We need a small spreader beam for workshops that lift cased machines and panels under low ceilings. With two slings straight up to one hoist hook, the slings squeeze the load and mark its sides. The beam should hang from a single hoist hook and keep both slings upright. Loads weigh up to 400 kg, with the centre of gravity midway between two lifting points. Those points are either 1,140 or 840 mm apart, and 10 mm out does no harm. One rigger should be able to change between the two without tools.

Headroom is what customers complain about, so lose no more than 400 mm between the hoist hook's seat and the slings' seats. Two people carry it about, so keep it under 35 kg. The hoist hooks are up to 40 mm thick and 105 mm from underside to tip, with at least a 25 mm mouth and 50 mm clear above the seat. The slings end in steel links up to 16 mm thick. These can arrive facing any way round, may pull 10° off upright along or across the beam, and must not fall off when slack. Use is indoors and dry, with plenty of knocks. Work to ASME BTH-1 with a factor of 3 on yield, and we'll proof load every one to 125% of its rating.

Plan on 1,000 a year, alongside our heavier beams. We're an ordinary lifting-gear fabricator: laser and plasma cutting, press brakes, machining, saws, drills, welding, and paint and powder lines. Outside we have foundries, forges, spring makers and stockists of certified rigging.

The designer's answer:

## What the beam has to carry

The heaviest load is 400 kg, or 3,924 N. I rate the beam at the next common step, 1,000 lb (4,448 N), which puts 2,224 N on each sling. The proof load is then 5,560 N. Mild steel S235 with a factor of 3 on yield allows 78 MPa up to 16 mm thick, and 75 MPa from there to 40 mm.

The worst bending comes with the slings at the wide spacing. Each half of the beam is a cantilever, and the moment at the middle is 2,224 N x 571.5 mm = 1,271 N m.

## Headroom decides the layout

A light strut under two top slings is the usual way to save steel. At 45° those slings would rise 571 mm on their own, so the 400 mm limit rules them out. The beam must take the bending itself and have a rigid bail in the middle.

The next choice is where the lower rigging hangs. A rectangular tube with lugs welded underneath is simple, but the lug holes would sit about 20 mm below the beam. I would rather put the pins inside the beam's depth. Two channels stand back to back with a gap between them, and the pins cross the gap 25.4 mm above the underside. That saves about 45 mm. The drop from slot top to pin is 210 mm and from pin to sling seat 151 mm, 361 mm in all. With lugs and the same bail it would be about 406 mm.

The slot top is also 210 mm above the pins, so the beam rights itself.

## The gap sets the plate, and the rigging sets the depth

The gap must take a shackle bow of 12.7 mm bar with room to move. I make it 19.05 mm, which leaves 6.35 mm. The bail plate fills the gap, so it is 19.05 mm thick too. A 12 mm plate would carry the load, but the bow would not enter.

Each channel is 76.2 mm deep and 36 mm wide with a 6 mm wall. The pair has a section modulus of 34,950 mm³, so the stress at the middle is 1,271,000 / 34,950 = 36 MPa, without counting the plate. Strength alone would allow a smaller section. The depth comes from what stacks up in the gap: the bow's top is 44 mm above the underside, and a 25.4 mm spacer sits above it with 6.7 mm between.

The pins load the webs about 12 mm outside each channel's shear centre. Each channel therefore tries to roll outward at the top with about 1,112 N x 12.2 mm = 14 N m, or 17 N m when the bow lies against its web. A spacer welded between the webs near the top of each end resists this and holds the gap.

Running the plate's foot along the whole beam would replace the spacers, but it would add about 7.5 kg and bring the mass to over 36 kg. It would also block the bows. The plate therefore stops at 451 mm wide.

## Getting the hoist hook in

The slot is 76.2 mm wide and 127 mm long, with round ends. Across the 40 mm thickness of the largest hook it is still 115 mm high, against the 105 mm needed. The round top brings the hook to the middle.

The plate's rounded top is concentric with the slot's upper end, so 38.1 mm of metal runs evenly round it. That fits the 50 mm above the hook's seat. With the beam's own weight the hook carries 4,735 N. Taken as a simple beam across the slot, the bridge sees 4,735 x 76.2 / 4 / 4,609 = 20 MPa.

## Two spacings without tools

A collar sliding along the beam would give any spacing, but it would rely on friction or a clamp screw. Only two spacings are wanted, so two pairs of holes do the job positively. They are 1,143 and 838 mm apart.

A 12.7 mm clevis pin passes through web, bow and web, and a spring clip keeps it in. The clip carries none of the sling load. The rigger pulls the clip and the pin, lowers a hook set of about 0.7 kg, and pins it in the other hole. The flanges stand 30 mm out from the webs and shield both ends of the pin.

The holes are drilled 13.5 mm, for 0.8 mm of play. The pin's 16 mm head then overlaps the hole's edge by at least 0.86 mm. A 9/16 in drill would leave only 0.06 mm.

With the load at the middle of the gap, the pin's bending stress is 2,224 x 25.05 / 4 / 201 = 69 MPa. Its steel must therefore yield at 208 MPa or more.

## Letting the slings find their line

A plain hook pinned to the beam could swing only one way and would not turn to the link. I hang a screw-pin shackle on the clevis pin and a swivel hook on the shackle's pin. The bow rocks along the beam, the swivel's eye rocks across it, and the hook turns fully on its shank. A sprung latch closes on the hook's tip to keep a slack link in.

The eye rolls on the shackle pin and could unscrew it, so a wire ties the pin's tab to the bow.

## Making it at 1,000 a year

That volume pays for a drill jig and a welding fixture, but not for forging dies. The channels are sawn from stock and drilled through the web. Their holes are symmetric about the middle, so one piece serves both sides. The plate is laser cut, slot first. The spacers are sawn from flat bar and deburred.

The plate's foot stops 6.35 mm above the underside, and the spacers 6.35 mm short of the ends. Both leave corners for the weld. The plate gets 6 mm fillets above and below.

All the rigging is bought: clevis pins, clips, 2 t shackles, 0.5 t swivel hooks complete with latches, and tie wire. Shackles and hooks come with certificates.

## Order of assembly

One channel lies in the fixture, web up. The plate and spacers go on it against stops, then the second channel, with pins lining up the holes. The beam is welded, then powder coated.

Each hook's eye goes between the eyes of its shackle, and the shackle pin is screwed home and tied. The set is raised into the gap, the clevis pin goes in from the front, and the clip goes on behind. Each beam is then proof loaded.

## Check against the brief

- **Load, 400 kg:** rated 454 kg. Each 0.5 t hook carries 227 kg. Not shown as met until the clevis pin's yield is certified and the welds are worked out.
- **Factor of 3 on yield:** met in the channels (36 MPa shared evenly, 46 MPa in one if both bows lie against its web) against 78 MPa, and in the plate's bridge (20 MPa) against 75 MPa. The clevis pin depends on a certified yield of 208 MPa, still to be confirmed. The welds and the other rules of ASME BTH-1 are still to be checked.
- **Proof load, 125%:** the channels see 45 MPa, or 57 MPa in one with both bows against its web. To be tested on every beam.
- **Spacings:** met, 3 and 2 mm off.
- **Change without tools by one person:** met in principle; handling to be tested.
- **Headroom, 400 mm:** met, 361 mm.
- **Mass, 35 kg:** met, about 29 kg.
- **Hoist hook:** met for thickness and height (115 mm of slot for 105 mm, at 40 mm thick), mouth (19.05 mm plate, 25 mm mouth) and room above the seat (38.1 mm bridge, 50 mm clear).
- **16 mm links:** the way past the open latch is estimated at 23 mm; to be tested, as is the latch's hold on a slack link.
- **Links facing any way:** met, as the hooks turn fully.
- **10° off upright:** across the beam, met, as the eye rocks 60° each way. Along it, the tie wire may touch the beam first, at an estimated 17°; to be tested.
- **Indoor use:** met with powder coat and plated or galvanised rigging. The laps between plate and webs are not sealed, so the beam should not live outdoors.
- **Knocks:** the flanges cover the pins' ends, but the right shackle's tab is exposed, so this is not yet met.

Some weak spots remain. The 0.08 mm coat cuts the pin's play to 0.63 mm. The pin's length suits our heavier beams too, so it floats 12 mm here, with no washer. The slot's edges are square and can mark the hoist hook; they must be rounded before release. One shackle tab stands 9 mm beyond the beam's end; that shackle must be turned round, so that its tab points inward like the other. The fixed bail can't level a load with an off-centre weight.

design.py (build123d, millimetres) builds the pieces and their assembly, and ends with product, the parts list, where each made piece names the folder of its shop programs. Its other words: bodies: what moves as one, the first standing still; joins: how the copies of a body hold; joints: a tree, each at 0 in the pose drawn; flexible: thin and springy; stops: copies that meet at the end of a range; springs: their two ends; order: each copy with the way it comes from, and how far; show: about six seconds of the product at work; stands: false if it is held, hung or bolted down; mounted: what a wall, door or bench holds; bends: pressed aside as the other moves; carries: the load of its use; yearly: how many are made in a year; spec: the ratings, loads, sizes and flows of such a product.

FILE: design.py
"""Spreader beam with a fixed bail and two swivel hooks: 4 ft long, rated 1,000 lb."""

import math

from build123d import *


INCH = 25.4
STEEL = "mild steel S235"
RATED_LOAD = 4448  # N, on both hooks together

# Channel, with the depth, flange width and stiffness of a C3 x 4.1
BEAM_LENGTH = 48 * INCH
CHANNEL_DEPTH = 3 * INCH
FLANGE_WIDTH = 36
CHANNEL_WALL = 6
OUTER_SPREAD = 45 * INCH
INNER_SPREAD = 33 * INCH
HOLE_D = 17 / 32 * INCH  # takes a 1/2 in clevis pin, and seats its head all round
HOLE_HEIGHT = 1 * INCH  # above the underside
HOLE_Y = HOLE_HEIGHT - CHANNEL_DEPTH / 2
HOLE_PLACES = [side * spread / 2 for spread in (OUTER_SPREAD, INNER_SPREAD) for side in (-1, 1)]

# Bail plate; its thickness is the gap between the webs
GAP = 3 / 4 * INCH
PLATE_WIDTH = 17.75 * INCH
PLATE_HEIGHT = 10.5 * INCH  # its foot runs down between the webs
PLATE_SIDE = 3.75 * INCH  # the upright edges
PLATE_TOP_R = 3 * INCH
PLATE_TOP_CENTRE = PLATE_HEIGHT - PLATE_TOP_R
PLATE_LIFT = 1 / 4 * INCH  # above the underside, a corner for the lower welds
SLOT_WIDTH = 3 * INCH
SLOT_LENGTH = 5 * INCH
SLOT_BRIDGE = 1.5 * INCH  # metal above the slot
SLOT_CENTRE = PLATE_HEIGHT - SLOT_BRIDGE - SLOT_LENGTH / 2

# Spacer, of flat bar as thick as the plate, flush with the top flanges
SPACER_LENGTH = 3 * INCH
SPACER_HEIGHT = 1 * INCH
SPACER_INSET = 1 / 4 * INCH  # from the beam's end, a corner for the welds

# Clevis pin 1/2 x 2 in, ASME B18.8.1
CLEVIS_D = 1 / 2 * INCH
CLEVIS_LENGTH = 2 * INCH  # shared with the heavier beams, so it floats 12 mm between head and clip
CLEVIS_HEAD_D, CLEVIS_HEAD_HEIGHT = 16, 4
CLEVIS_HOLE_D, CLEVIS_HOLE_AT = 4, 45  # cross hole, from under the head
CLEVIS_CHAMFER = 1

# Hitch pin clip No. 11
CLIP_WIRE, CLIP_LENGTH = 3.2, 67
CLIP_LOOP_R, CLIP_BEND_R, CLIP_BEND_HEIGHT = 9.5, 8, 12
CLIP_BITE = 0.2  # the hump presses on the pin
CLIP_LIP = 90  # degrees of the lead-in

# Screw-pin anchor shackle 1/2 in, RR-C-271 type IVA class 2
BOW_BAR = 1 / 2 * INCH
BOW_WIDTH, BOW_LENGTH = 33, 48  # inside
BOW_WAIST_R = 12
JAW_WIDTH = 21
LUG_D, LUG_WIDTH, LUG_EDGE_R = 30, 13, 3
SCREW_D, SCREW_PITCH, SCREW_PLAY = 16, INCH / 11, 0.6  # 5/8-11 UNC
COLLAR_D, COLLAR_WIDTH, SCREW_CHAMFER = 23, 4, 1  # the collar is tightened against the near lug
TAB_LENGTH, TAB_WIDTH, TAB_THICKNESS, TAB_CORNER_R = 20, 17, 6, 6
TAB_HOLE_D, TAB_HOLE_AT = 6, 39  # from the shackle's middle
SHACKLE_HALF = JAW_WIDTH / 2 + LUG_WIDTH

# Tie wires, closed by hand: places about the middle of the shackle pin
TIE_WIRE = 1.6
TWIST_R, TWIST_PITCH, TWIST_TURNS = 1.15, 6, 3  # the ends are twisted until they touch
TIE_X = TAB_HOLE_AT - (TAB_HOLE_D - TIE_WIRE) / 2  # against the wall of the tab's hole
TIE_LEG_X = (JAW_WIDTH + LUG_WIDTH - BOW_BAR - TIE_WIRE) / 2  # against the inside of the bow's leg
TIE_LEG_Y, TIE_LEG_Z = 7.3, 15
TIE_THROUGH = [  # up through the tab and round the bow's leg, clear of the swivel's eye and nut
    (TIE_X, 0, -7), (TIE_X, 0, 7), (32, -3, 15), (25, -4, 17),
    (20, -TIE_LEG_Y, TIE_LEG_Z), (TIE_LEG_X, -TIE_LEG_Y, TIE_LEG_Z), (TIE_LEG_X, TIE_LEG_Y, TIE_LEG_Z),
]
TIES = {  # the loop; where its twisted ends start, and their direction
    "left": ([(15, 14, -12), (17, 8, -22), (25, 4, -25), (33, 1, -19), *TIE_THROUGH, (15, 17, 7)], (15, 21, -1), (1, 3, 0)),
    "right": ([*TIE_THROUGH, (22, TIE_LEG_Y, TIE_LEG_Z), (31, 7, 8), (35, 11, 0), (40, 7, -8)], (40, -1, -13), (2, -2, -3)),
}

# Swivel hook: the eye
EYE_BAR, EYE_WIDTH, EYE_HEIGHT = 10, 50, 63
EYE_CORNER_R = 11
BOSS_D, BOSS_HEIGHT, BOSS_EDGE_R = 25, 12, 2
SHANK_D, SHANK_PLAY = 12, 0.4  # M12
NUT_FLATS, NUT_CORNERS, NUT_HEIGHT, NUT_CHAMFER = 18, 21, 14, 2
PEEN_D, PEEN_HEIGHT, PEEN_R = 15, 3, 2  # the shank's end, upset over the nut
END_PLAY = 0.5  # between the hook's shoulder and the eye

# The hook, about the middle of its bowl, tip toward -x
BOWL_R, BACK_R, SHOULDER = 13, 30, 43
HOOK_SECTIONS = [  # inner edge (x, z), outer edge (x, z), thickness
    ((-8, SHOULDER), (8, SHOULDER), 16),
    ((-7, 35), (9, 35), 14),
    ((-5, 26), (12, 28), 13),
    ((2, 18), (18, 23), 14),
    ((9, 10), (25, 16), 15),
    ((BOWL_R, 0), (BACK_R, 0), 16),
    ((9, -9), (21, -21), 16),
    ((0, -BOWL_R), (0, -BACK_R), 15),
    ((-9, -9), (-20, -22), 14),
    ((-16, -2), (-27, -10), 12),
    ((-22, 5), (-30, 0), 10),
    ((-28, 12), (-33, 9), 6),
]
TIP_R = 2

# Latch, rivet and spring, about the pivot
PIVOT = (-11, 0, 35)
PIVOT_LUG_R, PIVOT_LUG_WIDTH = 3.3, 3
LATCH_LENGTH, LATCH_WIDTH, LATCH_SHEET = 33, 14, 1
LATCH_BACK, LATCH_EAR_R, LATCH_END_DEPTH = 4.5, 3.5, 5
LATCH_LEAN, LATCH_OPENS = 8.5, 52  # from the inside of the hook's tip to the inside of its back
RIVET_D, RIVET_PLAY = 4, 0.1
RIVET_HEAD_D, RIVET_HEAD_HEIGHT, RIVET_HEAD_R = 6, 1.2, 1
SPRING_WIRE, SPRING_COIL_R, SPRING_PITCH, SPRING_TURNS = 0.7, 2.7, 0.75, 4.42  # each of two coils
SPRING_GAP, SPRING_LEG, SPRING_LEG_LEAN = 4.2, 7, 16  # between the coils; the loop that lies on the neck
SPRING_TAIL, SPRING_BITE = 14, 0.2  # the tails press on the latch
SPRING_PRELOAD = 25  # degrees wound up with the latch shut: 0.7 N at its end; wide open 2.2 N and 1,220 MPa
SPRING_TIP = (LATCH_SHEET + SPRING_WIRE / 2 - LATCH_BACK - SPRING_BITE, -SPRING_TAIL)

# Heights above the floor: each link rests on the one that carries it
HOOK_Z = BACK_R
EYE_Z = HOOK_Z + SHOULDER + END_PLAY
SHACKLE_Z = EYE_Z + EYE_HEIGHT - EYE_BAR - SCREW_D / 2
CLEVIS_Z = SHACKLE_Z + SCREW_D / 2 + BOW_LENGTH - CLEVIS_D / 2
BEAM_Z = CLEVIS_Z + (HOLE_D - CLEVIS_D) / 2 - HOLE_HEIGHT
WEB_Y = GAP / 2 + CHANNEL_WALL

SIDES = {"left": -1, "right": 1}
EYE_TURN = {"left": 15, "right": -15}
HOOK_TURN = {"left": -26, "right": 25}
CLIP_PULL, PIN_PULL, SET_DROP = 40, 60, 60
SWING = 26  # until a lug of the bow meets the beam's underside

ON_BASE = (Align.CENTER, Align.CENTER, Align.MIN)
ON_EDGE = (Align.CENTER, Align.MIN)


def make_channel():
    """Lies on the back of its web, as on the saw and in the drill jig; -y is the underside."""
    with BuildPart() as channel:
        with BuildSketch(Plane.YZ):
            Rectangle(CHANNEL_DEPTH, FLANGE_WIDTH, align=ON_EDGE)
            with Locations((0, CHANNEL_WALL)):
                Rectangle(CHANNEL_DEPTH - 2 * CHANNEL_WALL, FLANGE_WIDTH, align=ON_EDGE, mode=Mode.SUBTRACT)
        extrude(amount=BEAM_LENGTH / 2, both=True)
        with Locations(*[(x, HOLE_Y, CHANNEL_WALL) for x in HOLE_PLACES]):
            Hole(HOLE_D / 2)
    return channel.part


def plate_slope():
    """The angle, in radians, of the edges that rise from the upright sides and run into the round top."""
    run, rise = PLATE_WIDTH / 2, PLATE_TOP_CENTRE - PLATE_SIDE
    return math.atan2(rise, run) + math.asin(PLATE_TOP_R / math.hypot(run, rise))


def make_bail_plate():
    half, slope = PLATE_WIDTH / 2, plate_slope()
    x, y = PLATE_TOP_R * math.sin(slope), PLATE_TOP_CENTRE + PLATE_TOP_R * math.cos(slope)
    with BuildPart() as plate:
        with BuildSketch():
            with BuildLine():
                Polyline((-x, y), (-half, PLATE_SIDE), (-half, 0), (half, 0), (half, PLATE_SIDE), (x, y))
                ThreePointArc((x, y), (0, PLATE_HEIGHT), (-x, y))
            make_face()
            with Locations((0, SLOT_CENTRE)):
                SlotOverall(SLOT_LENGTH, SLOT_WIDTH, rotation=90, mode=Mode.SUBTRACT)
        extrude(amount=GAP)
    return plate.part


def make_spacer():
    with BuildPart() as spacer:
        Box(SPACER_LENGTH, GAP, SPACER_HEIGHT)
    return spacer.part


def make_clevis_pin():
    with BuildPart() as pin:
        Cylinder(CLEVIS_D / 2, CLEVIS_LENGTH, align=(Align.CENTER, Align.CENTER, Align.MAX))
        Cylinder(CLEVIS_HEAD_D / 2, CLEVIS_HEAD_HEIGHT, align=ON_BASE)
        ends = pin.edges().filter_by(GeomType.CIRCLE).sort_by(Axis.Z)
        chamfer([ends[0], ends[-1]], CLEVIS_CHAMFER)
        with Locations(Plane.YZ.shift_origin((0, 0, -CLEVIS_HOLE_AT))):
            Hole(CLEVIS_HOLE_D / 2)
    return pin.part


def make_hitch_clip():
    """The straight leg lies along x against the wall of the cross hole; the hump grips the pin, which runs along z."""
    leg, hump = (CLEVIS_HOLE_D - CLIP_WIRE) / 2, (CLEVIS_D + CLIP_WIRE) / 2 - CLIP_BITE
    bend = Vector(-math.sqrt((hump + CLIP_BEND_R) ** 2 - CLIP_BEND_HEIGHT**2), CLIP_BEND_HEIGHT)
    loop = Vector(bend.X - math.sqrt((CLIP_BEND_R + CLIP_LOOP_R) ** 2 - (bend.Y - leg - CLIP_LOOP_R) ** 2), leg + CLIP_LOOP_R)
    tip = loop.X - CLIP_LOOP_R - CLIP_WIRE / 2 + CLIP_LENGTH
    grip = bend.normalized() * hump
    with BuildPart() as clip:
        with BuildLine():
            wire = Line((tip, leg), (loop.X, leg))
            for end in (loop + (bend - loop).normalized() * CLIP_LOOP_R, grip, (-grip.X, grip.Y)):
                wire = TangentArc(wire @ 1, end, tangent=wire % 1)
            JernArc(wire @ 1, wire % 1, CLIP_BEND_R, CLIP_LIP)
        with BuildSketch(Plane((tip, leg, 0), z_dir=(1, 0, 0))):
            Circle(CLIP_WIRE / 2)
        sweep()
    return clip.part


def make_shackle_bow():
    """The pin's axis is x."""
    leg, crown = (JAW_WIDTH + LUG_WIDTH) / 2, (BOW_WIDTH + BOW_BAR) / 2
    centre = Vector(0, SCREW_D / 2 + BOW_LENGTH - BOW_WIDTH / 2)
    waist = Vector(leg + BOW_WAIST_R, centre.Y - math.sqrt((crown + BOW_WAIST_R) ** 2 - (leg + BOW_WAIST_R) ** 2))
    x, z, _ = centre + (waist - centre).normalized() * crown
    with BuildPart() as bow:
        with BuildLine(Plane.XZ):
            Line((leg, 0), (leg, waist.Y))
            RadiusArc((leg, waist.Y), (x, z), BOW_WAIST_R)
            ThreePointArc((x, z), (0, centre.Y + crown), (-x, z))
            RadiusArc((-x, z), (-leg, waist.Y), BOW_WAIST_R)
            Line((-leg, waist.Y), (-leg, 0))
        with BuildSketch(Plane((leg, 0, 0))):
            Circle(BOW_BAR / 2)
        sweep()
        with BuildSketch():
            with GridLocations(2 * leg, 0, 2, 1):
                RectangleRounded(LUG_WIDTH, LUG_D, LUG_EDGE_R)
            split(bisect_by=Plane.XZ)
        revolve(axis=Axis.X)
        with Locations(Plane.YZ):
            Hole(SCREW_D / 2)  # the far lug is tapped
            Cylinder((SCREW_D + SCREW_PLAY) / 2, SHACKLE_HALF, align=ON_BASE, mode=Mode.SUBTRACT)
    return bow.part


def make_shackle_pin():
    with BuildPart() as pin:
        with Locations(Plane.YZ):
            Cylinder(SCREW_D / 2, 2 * SHACKLE_HALF)
        with Locations(Plane.YZ.offset(SHACKLE_HALF)):
            Cylinder(COLLAR_D / 2, COLLAR_WIDTH, align=ON_BASE)
        rims = pin.edges().filter_by(GeomType.CIRCLE).sort_by(Axis.X)
        chamfer([rims[0], rims[-1]], SCREW_CHAMFER)
        with BuildSketch() as tab:
            with Locations((SHACKLE_HALF + COLLAR_WIDTH, 0)):
                Rectangle(TAB_LENGTH, TAB_WIDTH, align=(Align.MIN, Align.CENTER))
            fillet(tab.vertices().group_by(Axis.X)[-1], TAB_CORNER_R)
            with Locations((TAB_HOLE_AT, 0)):
                Circle(TAB_HOLE_D / 2, mode=Mode.SUBTRACT)
        extrude(amount=TAB_THICKNESS / 2, both=True)
    return pin.part


def make_pin_tie(side):
    """Ties the shackle pin's tab to the bow, so that the pin can't unscrew."""
    loop, root, way = TIES[side]
    across = (Vector(loop[0]) - Vector(loop[-1])).cross(Vector(way))
    twist = Plane(root, x_dir=across.cross(Vector(way)), z_dir=way)

    def strand(start):
        return [(twist * Rot(Z=start + 90 * k) * Pos(TWIST_R, 0, k * TWIST_PITCH / 4)).position for k in range(4 * TWIST_TURNS + 1)]

    corners = [*reversed(strand(180)), *map(Vector, loop), *strand(0)]
    with BuildPart() as tie:
        with BuildLine():
            end = corners[0]
            for a, b, c in zip(corners, corners[1:], corners[2:]):  # each corner is bent as round as its legs allow
                reach = 0.45 * min((b - a).length, (c - b).length)
                straight = Line(end, b + (a - b).normalized() * reach)
                end = TangentArc(straight @ 1, b + (c - b).normalized() * reach, tangent=b - a) @ 1
        with BuildSketch(Plane(corners[0], z_dir=corners[1] - corners[0])):
            Circle(TIE_WIRE / 2)
        sweep()
    return tie.part


def make_swivel_eye():
    """Stands on its boss; the stirrup lies across the beam."""
    half, low = (EYE_WIDTH - EYE_BAR) / 2, BOSS_HEIGHT / 2
    high = EYE_HEIGHT - EYE_WIDTH / 2
    with BuildPart() as eye:
        with BuildLine(Plane.YZ):
            FilletPolyline((half, high), (half, low), (-half, low), (-half, high), radius=EYE_CORNER_R)
            CenterArc((0, high), half, 0, 180)
        with BuildSketch(Plane((0, half, high))):
            Circle(EYE_BAR / 2)
        sweep()
        with BuildSketch(Plane.XZ):
            RectangleRounded(BOSS_D, BOSS_HEIGHT, BOSS_EDGE_R, align=ON_EDGE)
            split(bisect_by=Plane.YZ)
        revolve(axis=Axis.Z)
        Cylinder((SHANK_D + SHANK_PLAY) / 2, BOSS_HEIGHT, align=ON_BASE, mode=Mode.SUBTRACT)
    return eye.part


def make_hook():
    with BuildPart() as hook:
        for inner, outer, thickness in HOOK_SECTIONS:
            a, b = (Vector(x, 0, z) for x, z in (inner, outer))
            with BuildSketch(Plane((a + b) / 2, x_dir=b - a, z_dir=(b - a).cross(Vector(0, 1, 0)))):
                Ellipse((b - a).length / 2, thickness / 2)
        loft()
        fillet(hook.faces().filter_by(GeomType.PLANE).sort_by(Axis.X)[0].edges(), TIP_R)
        with BuildSketch(Plane.XZ.shift_origin(PIVOT)):  # lug for the latch
            with Locations((-PIVOT[0] / 2, 0)):
                SlotCenterToCenter(-PIVOT[0], 2 * PIVOT_LUG_R)
            Circle((RIVET_D + RIVET_PLAY) / 2, mode=Mode.SUBTRACT)
        extrude(amount=PIVOT_LUG_WIDTH / 2, both=True)
        shank = END_PLAY + BOSS_HEIGHT + NUT_HEIGHT
        with Locations((0, 0, SHOULDER)):
            Cylinder(SHANK_D / 2, shank, align=ON_BASE)
        with Locations((0, 0, SHOULDER + shank)):
            Cylinder(PEEN_D / 2, PEEN_HEIGHT, align=ON_BASE)
        fillet(hook.faces().sort_by(Axis.Z)[-1].edges(), PEEN_R)
    return hook.part


def make_shank_nut():
    with BuildPart() as nut:
        Cylinder(NUT_CORNERS / 2, NUT_HEIGHT, align=ON_BASE)
        chamfer(nut.edges().filter_by(GeomType.CIRCLE), NUT_CHAMFER)
        with BuildSketch():
            RegularPolygon(NUT_FLATS / 2, 6, major_radius=False)
            Circle(SHANK_D / 2, mode=Mode.SUBTRACT)
        extrude(amount=NUT_HEIGHT, mode=Mode.INTERSECT)
    return nut.part


def make_latch():
    """A folded channel that hangs from its pivot, open toward the hook's neck."""
    back, inside = -LATCH_BACK, LATCH_WIDTH - 2 * LATCH_SHEET
    with BuildPart() as latch:
        with BuildSketch():
            with Locations((back, 0)):
                RectangleRounded(3 * LATCH_BACK, LATCH_WIDTH, 1.5 * LATCH_SHEET, align=(Align.MIN, Align.CENTER))
            with Locations((back + LATCH_SHEET, 0)):
                RectangleRounded(3 * LATCH_BACK, inside, LATCH_SHEET / 2, align=(Align.MIN, Align.CENTER), mode=Mode.SUBTRACT)
        extrude(amount=LATCH_LENGTH, both=True)
        with BuildSketch(Plane.XZ):
            Polygon((back, 0), (back, -LATCH_LENGTH), (back + LATCH_END_DEPTH, -LATCH_LENGTH), (LATCH_EAR_R / 2, 0), align=None)
            Circle(LATCH_EAR_R)
            Circle((RIVET_D + RIVET_PLAY) / 2, mode=Mode.SUBTRACT)
        extrude(amount=LATCH_WIDTH, both=True, mode=Mode.INTERSECT)
    return latch.part


def make_latch_rivet():
    grip = LATCH_WIDTH + 2 * RIVET_PLAY
    with BuildPart() as rivet:
        with Locations(Plane.XZ):
            Cylinder(RIVET_D / 2, grip)
        with Locations(Plane.XZ.offset(grip / 2), Plane.ZX.offset(grip / 2)):
            Cylinder(RIVET_HEAD_D / 2, RIVET_HEAD_HEIGHT, align=ON_BASE)
        rims = rivet.edges().filter_by(GeomType.CIRCLE).sort_by(Axis.Y)
        fillet([rims[0], rims[-1]], RIVET_HEAD_R)
    return rivet.part


def make_latch_spring():
    """Double torsion spring, as fitted: a coil each side of the lug, the rivet along z. Opening the latch winds it tighter."""
    with BuildPart() as spring:
        with BuildLine() as wire:
            coil = Helix(SPRING_PITCH, SPRING_TURNS * SPRING_PITCH, SPRING_COIL_R, center=(0, 0, SPRING_GAP / 2), mode=Mode.PRIVATE)
            coil = coil.rotate(Axis.Z, LATCH_LEAN + SPRING_LEG_LEAN)
            add(coil)
            TangentArc(coil @ 1, (*SPRING_TIP, (coil @ 1).Z), tangent=coil % 1)
            leg = Line(coil @ 0, coil @ 0 - (coil % 0) * SPRING_LEG)
            mirror(about=Plane.XY)
            TangentArc(leg @ 1, leg @ 1 - Vector(0, 0, 2 * (leg @ 1).Z), tangent=leg % 1)
        path = wire.wire()
        with BuildSketch(Plane(path @ 0, z_dir=path % 0)):
            Circle(SPRING_WIRE / 2)
        sweep(path=path)
    return spring.part


def at_hook(side, z, y=0):
    return (SIDES[side] * OUTER_SPREAD / 2, y, z)


def hook_place(side):
    return Location(at_hook(side, HOOK_Z), (0, 0, HOOK_TURN[side]))


def latch_place(side):
    return hook_place(side) * Location(PIVOT, (0, LATCH_LEAN, 0))


def clevis_place(side):
    return Location(at_hook(side, CLEVIS_Z, -WEB_Y), (90, 0, 0))


if __name__ == "__main__":
    channel, plate, spacer = make_channel(), make_bail_plate(), make_spacer()
    clevis, clip = make_clevis_pin(), make_hitch_clip()
    bow, screw = make_shackle_bow(), make_shackle_pin()
    eye, hook, nut = make_swivel_eye(), make_hook(), make_shank_nut()
    latch, rivet, spring = make_latch(), make_latch_rivet(), make_latch_spring()
    spacer_x = (BEAM_LENGTH - SPACER_LENGTH) / 2 - SPACER_INSET
    assembly = Compound(children=[
        Location((0, -GAP / 2, BEAM_Z + CHANNEL_DEPTH / 2), (90, 0, 0)) * channel,  # Channel-1
        Location((0, GAP / 2, BEAM_Z + CHANNEL_DEPTH / 2), (90, 180, 0)) * channel,  # Channel-2
        Location((0, GAP / 2, BEAM_Z + PLATE_LIFT), (90, 0, 0)) * plate,  # Bail plate-1
        *[Location((way * spacer_x, 0, BEAM_Z + CHANNEL_DEPTH - SPACER_HEIGHT / 2)) * spacer for way in SIDES.values()],  # Spacer
        *[clevis_place(s) * clevis for s in SIDES],  # Clevis pin
        *[clevis_place(s) * Location((0, 0, -CLEVIS_HOLE_AT), (0, 90 - 90 * way, 0)) * clip for s, way in SIDES.items()],  # Hitch clip
        *[Location(at_hook(s, SHACKLE_Z)) * bow for s in SIDES],  # Shackle bow
        *[Location(at_hook(s, SHACKLE_Z)) * screw for s in SIDES],  # Shackle pin
        Location(at_hook("left", SHACKLE_Z)) * make_pin_tie("left"),  # Left pin tie-1
        Location(at_hook("right", SHACKLE_Z)) * make_pin_tie("right"),  # Right pin tie-1
        *[Location(at_hook(s, EYE_Z), (0, 0, EYE_TURN[s])) * eye for s in SIDES],  # Swivel eye
        *[hook_place(s) * hook for s in SIDES],  # Hook
        *[hook_place(s) * Pos(Z=SHOULDER + END_PLAY + BOSS_HEIGHT) * nut for s in SIDES],  # Shank nut
        *[latch_place(s) * latch for s in SIDES],  # Latch
        *[latch_place(s) * rivet for s in SIDES],  # Latch rivet
        *[latch_place(s) * Rot(X=90) * spring for s in SIDES],  # Latch spring
    ])


def both(seconds, moves):
    return {"move": {f"{side} {joint}": to for side in SIDES for joint, to in moves.items()}, "seconds": seconds}


BLUE = "#2456cc paint"  # a baked powder coat
SHACKLE = {"bought": "screw-pin anchor shackle 1/2 in, 2 t, forged, galvanised", "material": "alloy steel 42CrMo4", "finish": "zinc steel"}
SWIVEL_HOOK = {"bought": f"swivel hook with spring latch (preload {SPRING_PRELOAD} degrees), 0.5 t, forged, zinc-plated",
               "material": "alloy steel 42CrMo4", "finish": "zinc steel"}
TIE = {"bought": "soft tie wire 1.6 mm, galvanised", "material": "mild steel S235", "finish": "zinc steel"}
SHACKLE_THREAD = {"d": SCREW_D, "pitch": SCREW_PITCH, "from": [-SHACKLE_HALF, 0, 0], "to": [-JAW_WIDTH / 2, 0, 0]}

bodies, joins, joints, stops, springs, order = {"beam": ["Bail plate-1"]}, [], [], [], [], []

for n, side in enumerate(SIDES, 1):
    tie, inward, pivot = f"{side.title()} pin tie-1", [-SIDES[side], 0, 0], latch_place(side)
    bodies[f"{side} pin"] = [f"Clevis pin-{n}"]
    bodies[f"{side} clip"] = [f"Hitch clip-{n}"]
    bodies[f"{side} shackle"] = [f"Shackle bow-{n}", f"Shackle pin-{n}", tie]
    bodies[f"{side} eye"] = [f"Swivel eye-{n}"]
    bodies[f"{side} hook"] = [f"Hook-{n}", f"Shank nut-{n}", f"Latch rivet-{n}", f"Latch spring-{n}"]
    bodies[f"{side} latch"] = [f"Latch-{n}"]
    joins += [
        # MIG: 6 mm fillets above and below the plate (ASME BTH-1's least for its thickness) and at the spacers' outer ends,
        # seal seams along the spacers' tops; beads left off
        *[[f"Channel-{n}", other, "weld"] for other in ("Bail plate-1", "Spacer-1", "Spacer-2")],
        [tie, f"Shackle pin-{n}", "tie"],
        [tie, f"Shackle bow-{n}", "tie"],
    ]
    joints += [
        # The clip comes off the pin, and the pin out of the webs
        {"name": f"{side} pin", "type": "slide", "on": "beam", "moves": f"{side} pin", "at": at_hook(side, CLEVIS_Z),
         "axis": [0, -1, 0], "range": [0, PIN_PULL], "after": {f"{side} clip": CLIP_PULL}, "comes_out": True},
        {"name": f"{side} clip", "type": "slide", "on": f"{side} pin", "moves": f"{side} clip", "at": at_hook(side, CLEVIS_Z, CLEVIS_HOLE_AT - WEB_Y),
         "axis": inward, "range": [0, CLIP_PULL], "comes_out": True, "holds_by": [f"Hitch clip-{n}", f"Clevis pin-{n}"]},
        # The set hangs on the pin and swings between the webs. Unpinned, a hand lowers it out of the gap, to pin it in the other hole
        {"name": f"{side} set", "type": "turn-slide", "on": "beam", "moves": f"{side} shackle", "at": at_hook(side, CLEVIS_Z),
         "axis": [0, 0, -1], "about": [0, 1, 0], "range": {"slide": [0, SET_DROP], "turn": [-SWING, SWING]},
         "after": {f"{side} clip": CLIP_PULL, f"{side} pin": PIN_PULL}, "comes_out": True, "holds_by": [f"Shackle bow-{n}", f"Clevis pin-{n}"]},
        # The eye rocks freely through 60 degrees each way. Its slide and twist between the lugs are left out
        {"name": f"{side} rock", "type": "hinge", "on": f"{side} shackle", "moves": f"{side} eye", "at": at_hook(side, SHACKLE_Z), "axis": [1, 0, 0], "slack": True},
        {"name": f"{side} swivel", "type": "hinge", "on": f"{side} eye", "moves": f"{side} hook", "at": at_hook(side, EYE_Z), "axis": [0, 0, 1]},
        {"name": f"{side} latch", "type": "hinge", "on": f"{side} hook", "moves": f"{side} latch", "at": pivot.position,
         "axis": -pivot.y_axis.direction, "range": [0, LATCH_OPENS]},
    ]
    stops += [{"joint": f"{side} latch", "at": angle, "between": [f"Latch-{n}", f"Hook-{n}"]} for angle in (0, LATCH_OPENS)]
    stops += [{"joint": f"{side} set.turn", "at": angle, "between": [f"Shackle bow-{n}", "Channel-1"]} for angle in (-SWING, SWING)]
    springs += [{
        "copy": f"Latch spring-{n}",
        "from": [f"{side} hook", (hook_place(side) * Location(PIVOT, (0, -SPRING_LEG_LEAN, 0)) * Pos(SPRING_COIL_R, 0, -SPRING_LEG - SPRING_COIL_R)).position],
        "to": [f"{side} latch", (pivot * Pos(SPRING_TIP[0], SPRING_GAP / 2 + SPRING_TURNS * SPRING_PITCH, SPRING_TIP[1])).position],
    }]
    order += [
        {"group": f"{side} hook set", "steps": [
            {"put": [f"{piece}-{n}" for piece in ("Swivel eye", "Hook", "Shank nut", "Latch", "Latch rivet", "Latch spring")]},
            {"put": [f"Shackle bow-{n}"], "from": [0, 0, 1], "travel": 50},
            {"put": [f"Shackle pin-{n}"], "from": [1, 0, 0], "travel": 60},
            {"put": [tie], "in_place": "tied"},
        ]},
        {"put": [f"@{side} hook set"], "from": [0, 0, -1], "travel": SET_DROP},
        {"put": [f"Clevis pin-{n}"], "from": [0, -1, 0], "travel": 85},
        {"put": [f"Hitch clip-{n}"], "from": inward, "travel": CLIP_PULL},
    ]

product = {
    "name": "Spreader beam",
    "yearly": 1000,
    "pieces": {
        "Channel": {"folder": "channel", "material": STEEL, "finish": BLUE},
        "Bail plate": {"folder": "bail_plate", "material": STEEL, "finish": BLUE},
        "Spacer": {"folder": "spacer", "material": STEEL, "finish": BLUE},
        "Clevis pin": {"bought": "clevis pin 1/2 x 2 in, ASME B18.8.1, zinc-plated", "material": "cold-heading steel C10C", "finish": "zinc steel"},
        "Hitch clip": {"bought": "R-clip (hitch pin clip) No. 11, 1/8 x 2 5/8 in, zinc-plated", "material": "spring steel", "finish": "zinc steel", "flexible": True},
        "Shackle bow": {**SHACKLE, "material": "steel C45", "threads": [{"male": False, **SHACKLE_THREAD}]},
        "Shackle pin": {**SHACKLE, "threads": [{"male": True, **SHACKLE_THREAD}]},
        "Left pin tie": TIE,
        "Right pin tie": TIE,
        "Swivel eye": SWIVEL_HOOK,
        "Hook": SWIVEL_HOOK,
        "Shank nut": SWIVEL_HOOK,
        "Latch": {**SWIVEL_HOOK, "material": "steel DC01"},
        "Latch rivet": {**SWIVEL_HOOK, "material": "cold-heading steel C10C"},
        "Latch spring": {**SWIVEL_HOOK, "material": "stainless spring steel 301", "finish": "stainless steel", "flexible": True},
    },
    "bodies": bodies,
    "joins": joins,
    "joints": joints,
    "stops": stops,
    "springs": springs,
    "bends": [[f"Hitch clip-{n}", f"Clevis pin-{n}"] for n in (1, 2)],  # the hump springs over the pin
    "order": [
        {"put": ["Channel-2"]},
        {"put": ["Bail plate-1", "Spacer-1", "Spacer-2"], "from": [0, -1, 0], "travel": 40},  # against the welding fixture's stops
        {"put": ["Channel-1"], "from": [0, -1, 0], "travel": 40},  # onto its pins, which line up the holes
        *order,  # once the beam is welded and coated
    ],
    "show": [
        both(1.2, {"swivel": 180}),
        both(0.7, {"latch": LATCH_OPENS}),
        both(0.3, {"latch": 0}),
        both(0.7, {"set.turn": 15}),
        both(1, {"set.turn": -15}),
        both(0.9, {"set.turn": 0, "rock": 25}),
        both(1.2, {"rock": 0, "swivel": 360}),
    ],
    "carries": [{"on": [f"Hook-{n}"], "newtons": RATED_LOAD / 2} for n in (1, 2)],
    "stands": False,
    "mounted": ["Bail plate-1"],  # not fixed: the top of its slot hangs on the hoist's hook, free to tilt
    "spec": {"size": [BEAM_LENGTH, 90, 413], "grams": 29100},
}
